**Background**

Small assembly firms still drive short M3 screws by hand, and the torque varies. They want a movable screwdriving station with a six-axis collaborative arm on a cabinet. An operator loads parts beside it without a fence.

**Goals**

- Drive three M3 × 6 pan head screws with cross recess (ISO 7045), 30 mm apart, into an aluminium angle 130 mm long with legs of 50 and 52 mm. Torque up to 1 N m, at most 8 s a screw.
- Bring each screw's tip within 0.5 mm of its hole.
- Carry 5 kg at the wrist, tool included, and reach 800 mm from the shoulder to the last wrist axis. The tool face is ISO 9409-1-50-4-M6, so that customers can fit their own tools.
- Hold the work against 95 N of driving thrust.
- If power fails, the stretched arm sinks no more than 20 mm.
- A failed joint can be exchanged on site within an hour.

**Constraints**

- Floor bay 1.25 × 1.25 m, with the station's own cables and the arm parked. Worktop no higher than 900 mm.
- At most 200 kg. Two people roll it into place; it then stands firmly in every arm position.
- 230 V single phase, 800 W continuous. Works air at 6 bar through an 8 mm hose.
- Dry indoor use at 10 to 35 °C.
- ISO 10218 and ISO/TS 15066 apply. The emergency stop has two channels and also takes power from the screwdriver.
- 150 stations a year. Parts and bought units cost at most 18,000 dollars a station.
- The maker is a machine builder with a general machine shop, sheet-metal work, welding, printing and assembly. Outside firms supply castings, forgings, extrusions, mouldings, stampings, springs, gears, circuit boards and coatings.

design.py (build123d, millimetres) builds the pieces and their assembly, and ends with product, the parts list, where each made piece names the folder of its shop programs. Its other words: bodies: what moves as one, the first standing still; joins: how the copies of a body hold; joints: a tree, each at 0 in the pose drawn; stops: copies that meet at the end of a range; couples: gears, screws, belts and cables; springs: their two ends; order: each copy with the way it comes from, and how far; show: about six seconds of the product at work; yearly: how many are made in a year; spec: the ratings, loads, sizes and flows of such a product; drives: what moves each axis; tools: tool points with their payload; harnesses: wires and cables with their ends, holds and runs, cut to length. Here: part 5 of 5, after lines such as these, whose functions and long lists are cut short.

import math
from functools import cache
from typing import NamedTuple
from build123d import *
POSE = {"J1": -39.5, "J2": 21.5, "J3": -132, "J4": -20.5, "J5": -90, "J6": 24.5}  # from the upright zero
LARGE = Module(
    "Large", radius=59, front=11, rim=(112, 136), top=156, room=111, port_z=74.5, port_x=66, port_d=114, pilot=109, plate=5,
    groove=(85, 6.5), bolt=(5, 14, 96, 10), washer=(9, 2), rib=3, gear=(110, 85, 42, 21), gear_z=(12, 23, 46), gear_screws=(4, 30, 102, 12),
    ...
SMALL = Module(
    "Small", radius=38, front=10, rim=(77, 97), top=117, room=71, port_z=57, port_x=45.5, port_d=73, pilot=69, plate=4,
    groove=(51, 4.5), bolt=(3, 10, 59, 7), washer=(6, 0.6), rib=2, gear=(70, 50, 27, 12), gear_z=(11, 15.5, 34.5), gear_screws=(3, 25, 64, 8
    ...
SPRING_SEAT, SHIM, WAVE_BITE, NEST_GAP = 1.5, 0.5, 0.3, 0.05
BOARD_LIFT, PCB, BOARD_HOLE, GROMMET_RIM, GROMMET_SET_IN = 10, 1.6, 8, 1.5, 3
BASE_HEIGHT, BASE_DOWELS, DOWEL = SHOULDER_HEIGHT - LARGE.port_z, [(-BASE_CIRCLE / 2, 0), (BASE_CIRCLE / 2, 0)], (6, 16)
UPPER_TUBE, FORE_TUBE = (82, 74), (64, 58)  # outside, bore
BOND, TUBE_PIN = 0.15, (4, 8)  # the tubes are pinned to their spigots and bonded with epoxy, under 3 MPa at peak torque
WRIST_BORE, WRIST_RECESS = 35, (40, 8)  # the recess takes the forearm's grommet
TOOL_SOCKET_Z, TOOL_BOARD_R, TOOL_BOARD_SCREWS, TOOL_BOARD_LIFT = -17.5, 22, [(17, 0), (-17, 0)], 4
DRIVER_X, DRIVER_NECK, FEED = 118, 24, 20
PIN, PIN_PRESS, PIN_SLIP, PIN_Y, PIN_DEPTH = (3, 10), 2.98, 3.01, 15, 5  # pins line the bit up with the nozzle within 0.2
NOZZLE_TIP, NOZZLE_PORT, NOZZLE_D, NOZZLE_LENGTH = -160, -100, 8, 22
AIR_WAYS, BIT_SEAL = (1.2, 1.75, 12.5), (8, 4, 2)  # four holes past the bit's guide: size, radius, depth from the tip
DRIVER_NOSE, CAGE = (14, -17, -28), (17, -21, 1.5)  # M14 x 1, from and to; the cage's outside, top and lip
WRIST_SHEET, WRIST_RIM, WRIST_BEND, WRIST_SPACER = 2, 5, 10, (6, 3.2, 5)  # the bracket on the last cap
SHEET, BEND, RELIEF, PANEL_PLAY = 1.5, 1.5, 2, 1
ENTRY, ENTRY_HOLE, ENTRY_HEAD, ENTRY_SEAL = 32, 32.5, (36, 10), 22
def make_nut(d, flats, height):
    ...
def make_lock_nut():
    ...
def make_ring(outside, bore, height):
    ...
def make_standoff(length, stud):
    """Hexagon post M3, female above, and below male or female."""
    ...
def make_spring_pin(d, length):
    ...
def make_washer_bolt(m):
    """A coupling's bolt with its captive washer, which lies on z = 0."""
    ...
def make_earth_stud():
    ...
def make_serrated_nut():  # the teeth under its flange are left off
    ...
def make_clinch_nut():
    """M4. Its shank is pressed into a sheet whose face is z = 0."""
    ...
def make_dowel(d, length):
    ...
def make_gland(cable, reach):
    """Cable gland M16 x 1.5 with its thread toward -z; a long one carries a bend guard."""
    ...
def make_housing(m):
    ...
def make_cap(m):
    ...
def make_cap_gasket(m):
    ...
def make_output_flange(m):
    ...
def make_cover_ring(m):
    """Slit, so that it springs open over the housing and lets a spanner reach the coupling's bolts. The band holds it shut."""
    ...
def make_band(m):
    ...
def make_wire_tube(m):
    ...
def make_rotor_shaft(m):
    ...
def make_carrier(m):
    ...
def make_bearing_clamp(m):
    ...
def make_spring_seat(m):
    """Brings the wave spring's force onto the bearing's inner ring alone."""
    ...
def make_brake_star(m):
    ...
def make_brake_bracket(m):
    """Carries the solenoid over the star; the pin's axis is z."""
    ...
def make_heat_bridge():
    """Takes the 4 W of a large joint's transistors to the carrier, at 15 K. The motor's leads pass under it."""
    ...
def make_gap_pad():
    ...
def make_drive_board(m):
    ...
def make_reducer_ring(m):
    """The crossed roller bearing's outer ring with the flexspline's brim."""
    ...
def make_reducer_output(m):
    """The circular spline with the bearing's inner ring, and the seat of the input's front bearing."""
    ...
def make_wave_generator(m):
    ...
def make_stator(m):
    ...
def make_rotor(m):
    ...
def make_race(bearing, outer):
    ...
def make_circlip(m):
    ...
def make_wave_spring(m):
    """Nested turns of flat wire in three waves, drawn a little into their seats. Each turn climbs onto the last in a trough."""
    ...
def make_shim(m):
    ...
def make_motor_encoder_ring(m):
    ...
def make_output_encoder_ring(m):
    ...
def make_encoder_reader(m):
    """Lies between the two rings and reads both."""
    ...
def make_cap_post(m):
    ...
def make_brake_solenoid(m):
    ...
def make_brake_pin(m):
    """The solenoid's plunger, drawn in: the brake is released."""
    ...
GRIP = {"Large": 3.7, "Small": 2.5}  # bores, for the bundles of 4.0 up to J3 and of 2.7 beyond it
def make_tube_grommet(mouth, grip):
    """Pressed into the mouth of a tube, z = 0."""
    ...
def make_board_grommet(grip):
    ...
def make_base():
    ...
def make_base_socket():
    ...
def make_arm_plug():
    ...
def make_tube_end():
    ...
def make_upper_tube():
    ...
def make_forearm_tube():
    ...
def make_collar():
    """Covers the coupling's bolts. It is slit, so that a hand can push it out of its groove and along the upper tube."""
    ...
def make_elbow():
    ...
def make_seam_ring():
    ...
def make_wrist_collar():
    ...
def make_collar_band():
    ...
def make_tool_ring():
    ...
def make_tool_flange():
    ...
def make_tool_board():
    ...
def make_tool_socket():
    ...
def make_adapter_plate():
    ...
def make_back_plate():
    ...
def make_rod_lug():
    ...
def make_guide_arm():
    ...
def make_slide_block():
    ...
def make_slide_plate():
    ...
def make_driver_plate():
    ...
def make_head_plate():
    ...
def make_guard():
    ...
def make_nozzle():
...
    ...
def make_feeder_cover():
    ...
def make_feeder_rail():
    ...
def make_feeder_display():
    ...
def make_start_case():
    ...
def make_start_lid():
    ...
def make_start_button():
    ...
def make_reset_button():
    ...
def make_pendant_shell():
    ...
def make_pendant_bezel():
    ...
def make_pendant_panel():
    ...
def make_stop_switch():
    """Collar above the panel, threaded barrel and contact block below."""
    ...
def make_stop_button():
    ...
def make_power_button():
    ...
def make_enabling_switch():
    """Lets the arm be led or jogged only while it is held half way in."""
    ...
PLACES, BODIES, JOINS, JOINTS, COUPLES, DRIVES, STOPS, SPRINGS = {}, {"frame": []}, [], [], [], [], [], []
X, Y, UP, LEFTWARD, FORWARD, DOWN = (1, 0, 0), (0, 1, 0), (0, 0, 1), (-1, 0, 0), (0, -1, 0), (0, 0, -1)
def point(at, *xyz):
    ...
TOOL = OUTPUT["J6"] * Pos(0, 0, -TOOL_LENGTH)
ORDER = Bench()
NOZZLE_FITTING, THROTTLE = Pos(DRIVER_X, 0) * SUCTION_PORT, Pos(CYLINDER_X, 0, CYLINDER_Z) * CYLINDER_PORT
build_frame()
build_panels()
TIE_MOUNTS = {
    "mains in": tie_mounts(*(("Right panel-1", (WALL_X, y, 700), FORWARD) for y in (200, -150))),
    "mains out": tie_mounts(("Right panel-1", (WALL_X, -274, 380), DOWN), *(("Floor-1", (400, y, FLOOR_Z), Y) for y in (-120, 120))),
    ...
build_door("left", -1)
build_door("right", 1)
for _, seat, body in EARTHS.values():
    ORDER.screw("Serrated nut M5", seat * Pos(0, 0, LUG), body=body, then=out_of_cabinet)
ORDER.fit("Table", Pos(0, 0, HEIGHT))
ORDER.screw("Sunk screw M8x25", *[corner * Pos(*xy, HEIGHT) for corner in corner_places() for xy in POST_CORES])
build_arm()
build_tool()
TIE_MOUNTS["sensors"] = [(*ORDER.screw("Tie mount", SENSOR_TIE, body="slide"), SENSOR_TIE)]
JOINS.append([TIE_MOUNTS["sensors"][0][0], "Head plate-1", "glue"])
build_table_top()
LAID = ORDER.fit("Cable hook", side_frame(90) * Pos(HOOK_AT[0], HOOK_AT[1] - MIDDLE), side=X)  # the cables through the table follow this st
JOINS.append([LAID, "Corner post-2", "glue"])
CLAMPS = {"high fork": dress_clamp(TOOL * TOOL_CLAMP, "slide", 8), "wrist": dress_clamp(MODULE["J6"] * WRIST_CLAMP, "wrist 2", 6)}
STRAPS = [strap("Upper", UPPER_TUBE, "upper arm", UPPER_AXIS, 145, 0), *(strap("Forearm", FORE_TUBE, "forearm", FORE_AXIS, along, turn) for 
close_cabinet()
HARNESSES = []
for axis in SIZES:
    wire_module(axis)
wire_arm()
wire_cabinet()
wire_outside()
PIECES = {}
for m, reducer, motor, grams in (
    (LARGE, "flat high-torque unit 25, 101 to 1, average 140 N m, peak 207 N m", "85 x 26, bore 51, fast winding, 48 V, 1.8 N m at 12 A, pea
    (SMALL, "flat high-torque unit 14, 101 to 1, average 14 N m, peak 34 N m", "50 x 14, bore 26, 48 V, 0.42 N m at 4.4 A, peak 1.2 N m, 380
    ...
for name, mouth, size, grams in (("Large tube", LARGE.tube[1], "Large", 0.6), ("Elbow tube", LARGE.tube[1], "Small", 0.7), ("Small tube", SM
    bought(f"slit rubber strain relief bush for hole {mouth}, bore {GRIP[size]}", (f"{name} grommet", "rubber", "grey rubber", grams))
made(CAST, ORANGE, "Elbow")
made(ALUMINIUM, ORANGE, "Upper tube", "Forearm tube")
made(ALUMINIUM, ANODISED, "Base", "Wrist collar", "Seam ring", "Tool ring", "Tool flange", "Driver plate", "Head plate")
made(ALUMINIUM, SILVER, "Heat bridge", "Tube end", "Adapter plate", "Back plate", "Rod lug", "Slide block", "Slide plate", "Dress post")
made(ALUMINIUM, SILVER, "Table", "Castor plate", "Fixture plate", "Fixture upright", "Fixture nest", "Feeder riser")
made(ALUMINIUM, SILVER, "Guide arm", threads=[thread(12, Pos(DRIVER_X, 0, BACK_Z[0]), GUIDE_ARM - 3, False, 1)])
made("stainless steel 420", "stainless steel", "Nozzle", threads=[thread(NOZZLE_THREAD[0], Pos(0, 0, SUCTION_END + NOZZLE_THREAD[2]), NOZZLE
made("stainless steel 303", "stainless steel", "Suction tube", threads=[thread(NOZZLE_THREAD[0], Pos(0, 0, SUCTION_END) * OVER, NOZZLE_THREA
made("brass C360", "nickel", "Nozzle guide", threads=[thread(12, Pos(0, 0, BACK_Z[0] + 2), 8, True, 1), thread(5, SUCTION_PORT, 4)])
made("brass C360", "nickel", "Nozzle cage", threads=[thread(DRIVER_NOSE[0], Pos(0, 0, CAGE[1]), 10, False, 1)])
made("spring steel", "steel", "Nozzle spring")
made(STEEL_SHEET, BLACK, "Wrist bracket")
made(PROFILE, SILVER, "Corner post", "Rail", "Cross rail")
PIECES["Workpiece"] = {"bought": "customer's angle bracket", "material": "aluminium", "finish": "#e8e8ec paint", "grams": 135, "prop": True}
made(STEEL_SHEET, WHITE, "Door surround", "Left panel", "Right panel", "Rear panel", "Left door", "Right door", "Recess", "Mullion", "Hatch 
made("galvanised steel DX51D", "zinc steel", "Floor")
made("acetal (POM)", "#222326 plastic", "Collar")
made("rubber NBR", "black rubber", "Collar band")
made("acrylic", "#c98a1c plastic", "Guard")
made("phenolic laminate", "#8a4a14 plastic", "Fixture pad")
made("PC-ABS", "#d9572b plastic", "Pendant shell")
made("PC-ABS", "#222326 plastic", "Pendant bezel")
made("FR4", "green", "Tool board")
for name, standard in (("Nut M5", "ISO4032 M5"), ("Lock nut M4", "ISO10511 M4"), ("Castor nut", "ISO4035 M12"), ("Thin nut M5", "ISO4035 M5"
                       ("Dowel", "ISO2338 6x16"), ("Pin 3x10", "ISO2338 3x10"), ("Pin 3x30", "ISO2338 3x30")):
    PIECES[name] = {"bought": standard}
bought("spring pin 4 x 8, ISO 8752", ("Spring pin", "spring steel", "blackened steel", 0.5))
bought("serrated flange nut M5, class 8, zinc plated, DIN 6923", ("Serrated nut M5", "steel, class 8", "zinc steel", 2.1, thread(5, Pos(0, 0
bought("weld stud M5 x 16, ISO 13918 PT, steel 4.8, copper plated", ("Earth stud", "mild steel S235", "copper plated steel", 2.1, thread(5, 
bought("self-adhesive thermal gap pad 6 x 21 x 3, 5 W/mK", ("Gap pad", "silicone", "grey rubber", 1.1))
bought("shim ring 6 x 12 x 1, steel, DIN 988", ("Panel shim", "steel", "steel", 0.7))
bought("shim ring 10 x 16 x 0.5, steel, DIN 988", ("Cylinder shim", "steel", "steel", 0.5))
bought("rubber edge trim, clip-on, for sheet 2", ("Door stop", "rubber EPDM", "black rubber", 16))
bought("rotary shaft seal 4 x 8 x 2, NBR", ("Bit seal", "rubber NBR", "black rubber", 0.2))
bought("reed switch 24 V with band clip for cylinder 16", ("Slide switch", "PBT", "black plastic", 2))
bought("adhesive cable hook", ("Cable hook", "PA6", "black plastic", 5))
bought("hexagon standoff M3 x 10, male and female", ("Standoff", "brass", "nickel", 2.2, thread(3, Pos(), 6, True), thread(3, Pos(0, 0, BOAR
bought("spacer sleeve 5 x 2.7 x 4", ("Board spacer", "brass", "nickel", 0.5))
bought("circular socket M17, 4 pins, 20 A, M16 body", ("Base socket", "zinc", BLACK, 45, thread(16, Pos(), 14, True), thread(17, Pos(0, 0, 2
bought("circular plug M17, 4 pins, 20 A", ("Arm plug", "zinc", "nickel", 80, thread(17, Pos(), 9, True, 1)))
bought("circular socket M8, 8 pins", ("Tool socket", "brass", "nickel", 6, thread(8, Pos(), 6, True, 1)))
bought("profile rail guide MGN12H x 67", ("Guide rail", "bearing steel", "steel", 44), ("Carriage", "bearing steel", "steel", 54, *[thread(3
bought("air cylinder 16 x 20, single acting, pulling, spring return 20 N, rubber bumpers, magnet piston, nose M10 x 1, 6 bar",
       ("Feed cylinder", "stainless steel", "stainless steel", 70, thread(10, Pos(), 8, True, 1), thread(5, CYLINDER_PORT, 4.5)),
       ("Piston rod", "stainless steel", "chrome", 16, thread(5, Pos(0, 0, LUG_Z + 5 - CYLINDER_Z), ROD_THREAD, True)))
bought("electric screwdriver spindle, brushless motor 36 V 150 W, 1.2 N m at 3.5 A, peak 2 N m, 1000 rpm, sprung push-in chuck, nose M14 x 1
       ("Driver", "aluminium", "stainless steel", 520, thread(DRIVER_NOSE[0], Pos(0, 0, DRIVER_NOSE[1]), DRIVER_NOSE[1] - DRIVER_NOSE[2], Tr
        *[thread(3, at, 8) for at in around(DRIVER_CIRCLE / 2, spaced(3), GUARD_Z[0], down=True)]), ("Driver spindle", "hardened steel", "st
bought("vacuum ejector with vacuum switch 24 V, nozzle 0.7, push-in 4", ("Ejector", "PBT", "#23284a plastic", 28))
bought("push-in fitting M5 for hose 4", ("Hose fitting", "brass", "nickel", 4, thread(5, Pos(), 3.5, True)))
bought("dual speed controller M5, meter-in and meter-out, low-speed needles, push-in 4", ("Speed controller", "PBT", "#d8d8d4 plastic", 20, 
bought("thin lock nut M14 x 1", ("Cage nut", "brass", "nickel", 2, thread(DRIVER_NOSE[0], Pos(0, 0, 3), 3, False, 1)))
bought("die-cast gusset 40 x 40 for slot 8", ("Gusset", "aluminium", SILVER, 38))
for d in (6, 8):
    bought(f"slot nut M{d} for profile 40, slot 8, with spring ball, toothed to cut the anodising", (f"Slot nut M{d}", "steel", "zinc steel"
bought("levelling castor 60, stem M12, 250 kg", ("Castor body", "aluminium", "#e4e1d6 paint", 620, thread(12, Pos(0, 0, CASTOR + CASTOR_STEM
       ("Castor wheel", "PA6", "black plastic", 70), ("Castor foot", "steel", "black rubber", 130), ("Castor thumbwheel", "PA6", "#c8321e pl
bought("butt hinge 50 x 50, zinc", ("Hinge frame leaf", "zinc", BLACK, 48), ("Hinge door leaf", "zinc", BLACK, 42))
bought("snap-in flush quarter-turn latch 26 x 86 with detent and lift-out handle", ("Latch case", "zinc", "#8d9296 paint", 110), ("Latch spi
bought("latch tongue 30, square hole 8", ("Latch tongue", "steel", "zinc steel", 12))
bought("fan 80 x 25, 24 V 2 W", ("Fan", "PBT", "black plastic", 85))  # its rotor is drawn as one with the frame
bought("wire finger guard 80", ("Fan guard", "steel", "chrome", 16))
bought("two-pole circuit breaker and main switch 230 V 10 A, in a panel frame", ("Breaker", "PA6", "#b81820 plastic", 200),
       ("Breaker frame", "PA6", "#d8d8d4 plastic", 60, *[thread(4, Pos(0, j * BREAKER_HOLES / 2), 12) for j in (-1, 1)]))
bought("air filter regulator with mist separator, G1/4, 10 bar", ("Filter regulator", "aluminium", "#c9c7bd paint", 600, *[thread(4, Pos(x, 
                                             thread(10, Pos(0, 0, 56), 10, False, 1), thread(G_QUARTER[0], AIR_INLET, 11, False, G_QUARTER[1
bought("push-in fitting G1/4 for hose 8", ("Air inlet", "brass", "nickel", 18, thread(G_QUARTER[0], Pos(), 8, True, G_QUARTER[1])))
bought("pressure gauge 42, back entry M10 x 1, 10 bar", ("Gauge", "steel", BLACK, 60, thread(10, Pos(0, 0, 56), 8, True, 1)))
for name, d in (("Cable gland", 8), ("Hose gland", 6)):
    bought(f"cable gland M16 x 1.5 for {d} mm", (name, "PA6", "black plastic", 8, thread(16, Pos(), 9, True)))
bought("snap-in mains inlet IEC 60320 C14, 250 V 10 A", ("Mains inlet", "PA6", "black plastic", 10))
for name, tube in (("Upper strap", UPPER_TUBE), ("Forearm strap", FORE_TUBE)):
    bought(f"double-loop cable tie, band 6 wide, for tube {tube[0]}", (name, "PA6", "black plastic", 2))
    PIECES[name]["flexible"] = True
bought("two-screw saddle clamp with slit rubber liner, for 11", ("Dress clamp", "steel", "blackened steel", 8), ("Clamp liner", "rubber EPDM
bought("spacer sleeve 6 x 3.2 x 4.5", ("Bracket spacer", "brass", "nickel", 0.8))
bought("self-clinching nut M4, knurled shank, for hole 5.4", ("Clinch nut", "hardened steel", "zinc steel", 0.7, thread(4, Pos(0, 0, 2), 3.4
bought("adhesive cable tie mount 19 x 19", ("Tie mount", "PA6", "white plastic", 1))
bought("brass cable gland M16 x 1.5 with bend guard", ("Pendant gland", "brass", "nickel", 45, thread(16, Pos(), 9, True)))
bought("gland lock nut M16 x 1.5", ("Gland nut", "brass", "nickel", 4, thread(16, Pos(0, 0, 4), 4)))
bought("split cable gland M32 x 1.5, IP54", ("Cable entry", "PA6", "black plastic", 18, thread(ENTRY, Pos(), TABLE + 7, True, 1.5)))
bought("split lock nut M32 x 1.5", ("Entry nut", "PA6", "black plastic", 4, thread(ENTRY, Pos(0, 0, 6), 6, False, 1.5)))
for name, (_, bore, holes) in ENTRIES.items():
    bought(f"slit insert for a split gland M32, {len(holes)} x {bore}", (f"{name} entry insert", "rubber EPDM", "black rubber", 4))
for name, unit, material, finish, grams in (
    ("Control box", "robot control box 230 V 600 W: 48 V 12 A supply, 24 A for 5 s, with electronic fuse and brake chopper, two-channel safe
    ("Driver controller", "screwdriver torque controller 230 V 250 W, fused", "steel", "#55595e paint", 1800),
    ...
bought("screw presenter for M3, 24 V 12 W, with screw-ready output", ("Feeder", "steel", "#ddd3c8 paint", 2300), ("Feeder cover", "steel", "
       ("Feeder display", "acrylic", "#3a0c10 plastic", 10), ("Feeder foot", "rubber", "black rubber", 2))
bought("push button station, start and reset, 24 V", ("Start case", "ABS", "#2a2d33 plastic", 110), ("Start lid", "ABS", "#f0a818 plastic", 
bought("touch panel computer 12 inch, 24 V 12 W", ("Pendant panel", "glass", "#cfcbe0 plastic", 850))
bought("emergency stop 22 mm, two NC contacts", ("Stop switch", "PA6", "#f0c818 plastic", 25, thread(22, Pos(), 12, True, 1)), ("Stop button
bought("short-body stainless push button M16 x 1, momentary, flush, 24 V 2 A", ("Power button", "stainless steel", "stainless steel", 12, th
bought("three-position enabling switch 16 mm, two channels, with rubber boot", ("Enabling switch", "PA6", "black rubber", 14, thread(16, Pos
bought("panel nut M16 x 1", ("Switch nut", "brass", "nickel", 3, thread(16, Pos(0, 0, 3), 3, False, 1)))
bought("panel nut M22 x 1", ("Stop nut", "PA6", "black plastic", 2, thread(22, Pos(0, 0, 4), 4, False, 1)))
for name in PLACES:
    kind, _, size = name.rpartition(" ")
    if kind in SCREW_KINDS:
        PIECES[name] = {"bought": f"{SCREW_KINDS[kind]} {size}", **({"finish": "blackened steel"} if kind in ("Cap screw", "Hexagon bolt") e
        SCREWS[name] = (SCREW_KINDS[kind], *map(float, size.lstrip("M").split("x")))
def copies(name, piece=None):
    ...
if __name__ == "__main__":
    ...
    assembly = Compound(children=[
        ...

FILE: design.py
        *copies("Rail", make_rail()),  # Rail
        *copies("Cross rail", make_cross_rail()),  # Cross rail
        *copies("Slot nut M8", make_slot_nut(8)),  # Slot nut M8
        *copies("Gusset", make_gusset()),  # Gusset
        *copies("Cap screw M6x14"),  # Cap screw M6x14
        *copies("Mullion", make_mullion()),  # Mullion
        *copies("Door stop", make_door_stop()),  # Door stop
        *copies("Button screw M6x12"),  # Button screw M6x12
        *copies("Floor", make_floor()),  # Floor
        *copies("Control box", make_unit("Control box")),  # Control box
        *copies("Button screw M4x8"),  # Button screw M4x8
        *copies("Driver controller", make_unit("Driver controller")),  # Driver controller
        *copies("Power supply", make_unit("Power supply")),  # Power supply
        *copies("Terminal rail", make_unit("Terminal rail")),  # Terminal rail
        *copies("Valve manifold", make_unit("Valve manifold")),  # Valve manifold
        *copies("Feed regulator", make_unit("Feed regulator")),  # Feed regulator
        *copies("Safety contactor", make_unit("Safety contactor")),  # Safety contactor
        *copies("Clinch nut", make_clinch_nut()),  # Clinch nut
        *copies("Hexagon bolt M5x16"),  # Hexagon bolt M5x16
        *copies("Serrated nut M5", make_serrated_nut()),  # Serrated nut M5
        *copies("Door surround", make_door_surround()),  # Door surround
        *copies("Earth stud", make_earth_stud()),  # Earth stud
        *copies("Right panel", make_right_panel()),  # Right panel
        *copies("Rear panel", make_rear_panel()),  # Rear panel
        *copies("Hatch cover", make_hatch_cover()),  # Hatch cover
        *copies("Left panel", make_left_panel()),  # Left panel
        *copies("Panel shim", make_ring(12, 6.1, PANEL_PLAY)),  # Panel shim
        *copies("Recess", make_recess()),  # Recess
        *copies("Filter regulator", make_regulator()),  # Filter regulator
        *copies("Gauge", make_gauge()),  # Gauge
        *copies("Air inlet", make_air_inlet()),  # Air inlet
        *copies("Hose gland", make_gland(6, 22)),  # Hose gland
        *copies("Gland nut", make_nut(16, 19, 4)),  # Gland nut
        *copies("Breaker frame", make_breaker_frame()),  # Breaker frame
        *copies("Breaker", make_breaker()),  # Breaker
        *copies("Button screw M4x12"),  # Button screw M4x12
        *copies("Cable gland", make_gland(8, 22)),  # Cable gland
        *copies("Mains inlet", make_mains_inlet()),  # Mains inlet
        *copies("Fan", make_fan()),  # Fan
        *copies("Fan guard", make_fan_guard()),  # Fan guard
        *copies("Lock nut M4", make_lock_nut()),  # Lock nut M4
        *copies("Button screw M4x16"),  # Button screw M4x16
        *copies("Tie mount", make_tie_mount()),  # Tie mount
        *copies("Left door", make_door(-1)),  # Left door
        *copies("Latch case", make_latch_case()),  # Latch case
        *copies("Latch spindle", make_latch_spindle()),  # Latch spindle
        *copies("Hinge door leaf", make_hinge_leaf(False)),  # Hinge door leaf
        *copies("Hinge frame leaf", make_hinge_leaf(True)),  # Hinge frame leaf
        *copies("Sunk screw M5x14"),  # Sunk screw M5x14
        *copies("Nut M5", make_nut(5, 8, 4.7)),  # Nut M5
        *copies("Latch tongue", make_latch_tongue()),  # Latch tongue
        *copies("Right door", make_door(1)),  # Right door
        *copies("Table", make_table()),  # Table
        *copies("Cable entry", make_cable_entry()),  # Cable entry
        *copies("Entry nut", make_nut(ENTRY, 40, 6)),  # Entry nut
        *copies("Arm entry insert", make_entry_seal("Arm")),  # Arm entry insert
        *copies("Tool entry insert", make_entry_seal("Tool")),  # Tool entry insert
        *copies("Start entry insert", make_entry_seal("Start")),  # Start entry insert
        *copies("Feeder entry insert", make_entry_seal("Feeder")),  # Feeder entry insert
        *copies("Base", make_base()),  # Base
        *copies("Base socket", make_base_socket()),  # Base socket
        *copies("Washer bolt M5x14", make_washer_bolt(LARGE)),  # Washer bolt M5x14
        *copies("Cap screw M8x30"),  # Cap screw M8x30
        *copies("Large housing", make_housing(LARGE)),  # Large housing
        *copies("Large stator", make_stator(LARGE)),  # Large stator
        *copies("Large reducer ring", make_reducer_ring(LARGE)),  # Large reducer ring
        *copies("Large reducer output", make_reducer_output(LARGE)),  # Large reducer output
        *copies("Large wave generator", make_wave_generator(LARGE)),  # Large wave generator
        *copies("Large rotor shaft", make_rotor_shaft(LARGE)),  # Large rotor shaft
        *copies("Cap screw M3x35"),  # Cap screw M3x35
        *copies("Large rotor", make_rotor(LARGE)),  # Large rotor
        *copies("Large tube bearing inner", make_race(LARGE.tube_bearing, outer=False)),  # Large tube bearing inner
        *copies("Large tube bearing outer", make_race(LARGE.tube_bearing, outer=True)),  # Large tube bearing outer
        *copies("Large bearing inner", make_race(LARGE.bearing, outer=False)),  # Large bearing inner
        *copies("Large bearing outer", make_race(LARGE.bearing, outer=True)),  # Large bearing outer
        *copies("Cap screw M4x30"),  # Cap screw M4x30
        *copies("Set screw M3x20"),  # Set screw M3x20
        *copies("Large carrier", make_carrier(LARGE)),  # Large carrier
        *copies("Large bearing clamp", make_bearing_clamp(LARGE)),  # Large bearing clamp
        *copies("Button screw M2.5x6"),  # Button screw M2.5x6
        *copies("Large spring seat", make_spring_seat(LARGE)),  # Large spring seat
        *copies("Large wave spring", make_wave_spring(LARGE)),  # Large wave spring
        *copies("Large shim", make_shim(LARGE)),  # Large shim
        *copies("Large brake star", make_brake_star(LARGE)),  # Large brake star
        *copies("Large circlip", make_circlip(LARGE)),  # Large circlip

        *copies("Large motor encoder ring", make_motor_encoder_ring(LARGE)),  # Large motor encoder ring
        *copies("Set screw M2x4"),  # Set screw M2x4
        *copies("Large brake bracket", make_brake_bracket(LARGE)),  # Large brake bracket
        *copies("Large brake solenoid", make_brake_solenoid(LARGE)),  # Large brake solenoid
        *copies("Large brake pin", make_brake_pin(LARGE)),  # Large brake pin
        *copies("Large output flange", make_output_flange(LARGE)),  # Large output flange
        *copies("Cap screw M4x20"),  # Cap screw M4x20
        *copies("Large wire tube", make_wire_tube(LARGE)),  # Large wire tube
        *copies("Sunk screw M3x8"),  # Sunk screw M3x8
        *copies("Large cover ring", make_cover_ring(LARGE)),  # Large cover ring
        *copies("Large band", make_band(LARGE)),  # Large band
        *copies("Large reader standoff", make_standoff(LARGE.reader_lift, stud=True)),  # Large reader standoff
        *copies("Standoff", make_standoff(BOARD_LIFT, stud=True)),  # Standoff
        *copies("Large encoder reader", make_encoder_reader(LARGE)),  # Large encoder reader
        *copies("Large output encoder ring", make_output_encoder_ring(LARGE)),  # Large output encoder ring
        *copies("Heat bridge", make_heat_bridge()),  # Heat bridge
        *copies("Gap pad", make_gap_pad()),  # Gap pad
        *copies("Large cap post", make_cap_post(LARGE)),  # Large cap post
        *copies("Large drive board", make_drive_board(LARGE)),  # Large drive board
        *copies("Large board grommet", make_board_grommet(GRIP["Large"])),  # Large board grommet
        *copies("Large tube grommet", make_tube_grommet(LARGE.tube[1], GRIP["Large"])),  # Large tube grommet
        *copies("Button screw M3x6"),  # Button screw M3x6
        *copies("Cap screw M2x6"),  # Cap screw M2x6
        *copies("Upper tube", make_upper_tube()),  # Upper tube
        *copies("Collar", make_collar()),  # Collar
        *copies("Tube end", make_tube_end()),  # Tube end
        *copies("Spring pin", make_spring_pin(*TUBE_PIN)),  # Spring pin
        *copies("Elbow", make_elbow()),  # Elbow
        *copies("Seam ring", make_seam_ring()),  # Seam ring
        *copies("Forearm tube", make_forearm_tube()),  # Forearm tube
        *copies("Wrist collar", make_wrist_collar()),  # Wrist collar
        *copies("Collar band", make_collar_band()),  # Collar band
        *copies("Small housing", make_housing(SMALL)),  # Small housing
        *copies("Small stator", make_stator(SMALL)),  # Small stator
        *copies("Small reducer ring", make_reducer_ring(SMALL)),  # Small reducer ring
        *copies("Small reducer output", make_reducer_output(SMALL)),  # Small reducer output
        *copies("Small wave generator", make_wave_generator(SMALL)),  # Small wave generator
        *copies("Small rotor shaft", make_rotor_shaft(SMALL)),  # Small rotor shaft
        *copies("Cap screw M2x20"),  # Cap screw M2x20
        *copies("Small rotor", make_rotor(SMALL)),  # Small rotor
        *copies("Small tube bearing inner", make_race(SMALL.tube_bearing, outer=False)),  # Small tube bearing inner
        *copies("Small tube bearing outer", make_race(SMALL.tube_bearing, outer=True)),  # Small tube bearing outer
        *copies("Small bearing inner", make_race(SMALL.bearing, outer=False)),  # Small bearing inner
        *copies("Small bearing outer", make_race(SMALL.bearing, outer=True)),  # Small bearing outer
        *copies("Cap screw M3x25"),  # Cap screw M3x25
        *copies("Set screw M3x16"),  # Set screw M3x16
        *copies("Small carrier", make_carrier(SMALL)),  # Small carrier
        *copies("Small bearing clamp", make_bearing_clamp(SMALL)),  # Small bearing clamp
        *copies("Small spring seat", make_spring_seat(SMALL)),  # Small spring seat
        *copies("Small wave spring", make_wave_spring(SMALL)),  # Small wave spring
        *copies("Small shim", make_shim(SMALL)),  # Small shim
        *copies("Small brake star", make_brake_star(SMALL)),  # Small brake star
        *copies("Small circlip", make_circlip(SMALL)),  # Small circlip
        *copies("Small motor encoder ring", make_motor_encoder_ring(SMALL)),  # Small motor encoder ring
        *copies("Small brake bracket", make_brake_bracket(SMALL)),  # Small brake bracket
        *copies("Cap screw M2.5x16"),  # Cap screw M2.5x16
        *copies("Small brake solenoid", make_brake_solenoid(SMALL)),  # Small brake solenoid
        *copies("Small brake pin", make_brake_pin(SMALL)),  # Small brake pin
        *copies("Small output flange", make_output_flange(SMALL)),  # Small output flange
        *copies("Cap screw M3x16"),  # Cap screw M3x16
        *copies("Small wire tube", make_wire_tube(SMALL)),  # Small wire tube
        *copies("Small cover ring", make_cover_ring(SMALL)),  # Small cover ring
        *copies("Small band", make_band(SMALL)),  # Small band
        *copies("Small reader standoff", make_standoff(SMALL.reader_lift, stud=True)),  # Small reader standoff
        *copies("Small encoder reader", make_encoder_reader(SMALL)),  # Small encoder reader
        *copies("Small output encoder ring", make_output_encoder_ring(SMALL)),  # Small output encoder ring
        *copies("Small cap post", make_cap_post(SMALL)),  # Small cap post
        *copies("Small drive board", make_drive_board(SMALL)),  # Small drive board
        *copies("Small board grommet", make_board_grommet(GRIP["Small"])),  # Small board grommet
        *copies("Small tube grommet", make_tube_grommet(SMALL.tube[1], GRIP["Small"])),  # Small tube grommet
        *copies("Elbow tube grommet", make_tube_grommet(LARGE.tube[1], GRIP["Small"])),  # Elbow tube grommet
        *copies("Forearm grommet", make_tube_grommet(WRIST_BORE, GRIP["Small"])),  # Forearm grommet
        *copies("Washer bolt M3x10", make_washer_bolt(SMALL)),  # Washer bolt M3x10
        *copies("Tool flange", make_tool_flange()),  # Tool flange
        *copies("Tool socket", make_tool_socket()),  # Tool socket
        *copies("Board spacer", make_ring(5, 2.7, TOOL_BOARD_LIFT)),  # Board spacer
        *copies("Tool board", make_tool_board()),  # Tool board
        *copies("Cap screw M2.5x10"),  # Cap screw M2.5x10
        *copies("Tool ring", make_tool_ring()),  # Tool ring
        *copies("Sunk screw M3x12"),  # Sunk screw M3x12
        *copies("Large cap gasket", make_cap_gasket(LARGE)),  # Large cap gasket
        *copies("Large cap", make_cap(LARGE)),  # Large cap
        *copies("Cap screw M3x8"),  # Cap screw M3x8
        *copies("Small cap gasket", make_cap_gasket(SMALL)),  # Small cap gasket
        *copies("Small cap", make_cap(SMALL)),  # Small cap
        *copies("Arm plug", make_arm_plug()),  # Arm plug
        *copies("Back plate", make_back_plate()),  # Back plate
        *copies("Pin 3x10", make_dowel(*PIN)),  # Pin 3x10
        *copies("Adapter plate", make_adapter_plate()),  # Adapter plate
        *copies("Cap screw M5x12"),  # Cap screw M5x12
        *copies("Dowel", make_dowel(*DOWEL)),  # Dowel
        *copies("Guide rail", make_guide_rail()),  # Guide rail
        *copies("Carriage", make_carriage()),  # Carriage
        *copies("Cap screw M3x10"),  # Cap screw M3x10
        *copies("Slide block", make_slide_block()),  # Slide block
        *copies("Pin 3x30", make_dowel(PIN[0], 30)),  # Pin 3x30
        *copies("Slide plate", make_slide_plate()),  # Slide plate
        *copies("Cap screw M3x30"),  # Cap screw M3x30
        *copies("Rod lug", make_rod_lug()),  # Rod lug
        *copies("Cap screw M4x16"),  # Cap screw M4x16
        *copies("Feed cylinder", make_cylinder()),  # Feed cylinder
        *copies("Piston rod", make_piston_rod()),  # Piston rod
        *copies("Cylinder shim", make_ring(16, 10.1, SHIM)),  # Cylinder shim
        *copies("Thin nut M5", make_nut(5, 8, 2.5)),  # Thin nut M5
        *copies("Slide switch", make_slide_switch()),  # Slide switch
        *copies("Driver plate", make_driver_plate()),  # Driver plate
        *copies("Cap screw M4x12"),  # Cap screw M4x12
        *copies("Driver", make_driver()),  # Driver
        *copies("Driver spindle", make_driver_spindle()),  # Driver spindle
        *copies("Cap screw M3x12"),  # Cap screw M3x12
        *copies("Head plate", make_head_plate()),  # Head plate
        *copies("Guard", make_guard()),  # Guard
        *copies("Button screw M3x8"),  # Button screw M3x8
        *copies("Ejector", make_ejector()),  # Ejector
        *copies("Cap screw M3x20"),  # Cap screw M3x20
        *copies("Guide arm", make_guide_arm()),  # Guide arm
        *copies("Nozzle", make_nozzle()),  # Nozzle
        *copies("Suction tube", make_suction_tube()),  # Suction tube
        *copies("Nozzle spring", make_nozzle_spring()),  # Nozzle spring
        *copies("Nozzle cage", make_nozzle_cage()),  # Nozzle cage
        *copies("Cage nut", make_nut(DRIVER_NOSE[0], 17, 3)),  # Cage nut
        *copies("Nozzle guide", make_nozzle_guide()),  # Nozzle guide
        *copies("Speed controller", make_speed_controller()),  # Speed controller
        *copies("Bit seal", make_ring(*BIT_SEAL)),  # Bit seal
        *copies("Hose fitting", make_fitting()),  # Hose fitting
        *copies("Cap screw M6x10"),  # Cap screw M6x10
        *copies("Dress post", make_dress_post()),  # Dress post
        *copies("Wrist bracket", make_wrist_bracket()),  # Wrist bracket
        *copies("Bracket spacer", make_ring(*WRIST_SPACER)),  # Bracket spacer
        *copies("Button screw M3x16"),  # Button screw M3x16
        *copies("Dress clamp", make_dress_clamp()),  # Dress clamp
        *copies("Clamp liner", make_clamp_liner()),  # Clamp liner
        *copies("Button screw M4x6"),  # Button screw M4x6
        *copies("Upper strap", make_strap(UPPER_TUBE)),  # Upper strap
        *copies("Forearm strap", make_strap(FORE_TUBE)),  # Forearm strap
        *copies("Fixture plate", make_fixture_plate()),  # Fixture plate
        *copies("Fixture upright", make_fixture_upright()),  # Fixture upright
        *copies("Sunk screw M6x20"),  # Sunk screw M6x20
        *copies("Fixture nest", make_fixture_nest()),  # Fixture nest
        *copies("Fixture pad", make_fixture_pad()),  # Fixture pad
        *copies("Sunk screw M6x30"),  # Sunk screw M6x30
        *copies("Workpiece", make_workpiece()),  # Workpiece
        *copies("Feeder riser", make_feeder_riser()),  # Feeder riser
        *copies("Cap screw M6x20"),  # Cap screw M6x20
        *copies("Feeder", make_feeder()),  # Feeder
        *copies("Feeder rail", make_feeder_rail()),  # Feeder rail
        *copies("Feeder display", make_feeder_display()),  # Feeder display
        *copies("Feeder cover", make_feeder_cover()),  # Feeder cover
        *copies("Feeder foot", make_feeder_foot()),  # Feeder foot
        *copies("Start case", make_start_case()),  # Start case
        *copies("Start lid", make_start_lid()),  # Start lid
        *copies("Start button", make_start_button()),  # Start button
        *copies("Reset button", make_reset_button()),  # Reset button
        *copies("Pendant shell", make_pendant_shell()),  # Pendant shell
        *copies("Pendant gland", make_gland(8, 62)),  # Pendant gland
        *copies("Pendant panel", make_pendant_panel()),  # Pendant panel
        *copies("Pendant bezel", make_pendant_bezel()),  # Pendant bezel
        *copies("Stop switch", make_stop_switch()),  # Stop switch
        *copies("Stop button", make_stop_button()),  # Stop button
        *copies("Stop nut", make_nut(22, 26, 4)),  # Stop nut
        *copies("Power button", make_power_button()),  # Power button
        *copies("Enabling switch", make_enabling_switch()),  # Enabling switch
        *copies("Switch nut", make_nut(16, 19, 3)),  # Switch nut
        *copies("Tapping screw 2.9x9.5"),  # Tapping screw 2.9x9.5
        *copies("Cable hook", make_cable_hook()),  # Cable hook
    ])


def arm_at(angles, seconds):
    return {"move": dict(zip(POSE, angles)), "seconds": seconds}


# One cycle. The nozzle comes down over a screw's head and sucks it up, and half a turn brings the bit into its recess. It stops 13.4 mm over the slanted
# workpiece. 8 mm of feed bring the screw to its hole, and twelve turns drive it 6 mm home; over the last 0.6 mm the nozzle stands on the work and gives way.
AT_FEEDER, OVER_FEEDER = (-0.03, -0.53, -0.96, -1.49, 0, 0.03), (0, 3.4, 12.2, 15.6, 0, 0)
OVER_WORK, AT_WORK = (-78.7, -23.8, 25.8, 9.2, -13.2, 27), (-76.85, -25.98, 17.64, -1.57, -13.41, 25.16)
SHOW = [
    arm_at(AT_FEEDER, 0.3), {"move": {"bit": 180}, "seconds": 0.2},
    arm_at(OVER_FEEDER, 0.5), arm_at(OVER_WORK, 1.2), arm_at(AT_WORK, 0.5),
    {"move": {"feed": 8}, "seconds": 0.2}, {"move": {"feed": 13.4, "bit": 180 + 10.8 * 360}, "seconds": 0.72, "steady": True},
    {"move": {"feed": 14, "nozzle": 0.6, "bit": 180 + 12 * 360}, "seconds": 0.1, "steady": True}, {"move": {"feed": 0, "nozzle": 0}, "seconds": 0.35},
    arm_at(OVER_WORK, 0.5), arm_at(OVER_FEEDER, 1.2), arm_at((0,) * 6, 0.5),
]

product = {
    "name": "Screwdriving station with a six-axis collaborative arm",
    "yearly": 150,
    "pieces": PIECES,
    "bodies": BODIES,
    "joins": JOINS,
    "joints": JOINTS,
    "stops": STOPS,
    "springs": SPRINGS,
    "couples": COUPLES,
    "drives": DRIVES,
    "tools": [{"on": "Tool flange-1", "at": point(TOOL, 0, 0, 0), "payload_kg": 5}],
    "harnesses": HARNESSES,
    "order": ORDER.steps,
    "show": SHOW,
    "spec": {"grams": 170000, "volts": 230, "watts": 800,
             "loads": [{"on": "Tool flange-1", "newtons": 50, "way": DOWN}, {"on": "Fixture nest-1", "newtons": 95, "way": DOWN}],
             # Suction, 0.5 bar under the room's air
             "flows": [{"of": "air", "bar": 0.5, "in": point(TOOL, DRIVER_X, AIR_WAYS[1], NOZZLE_TIP + 1), "out": point(TOOL * NOZZLE_FITTING, 0, 0, 14)}]},
}
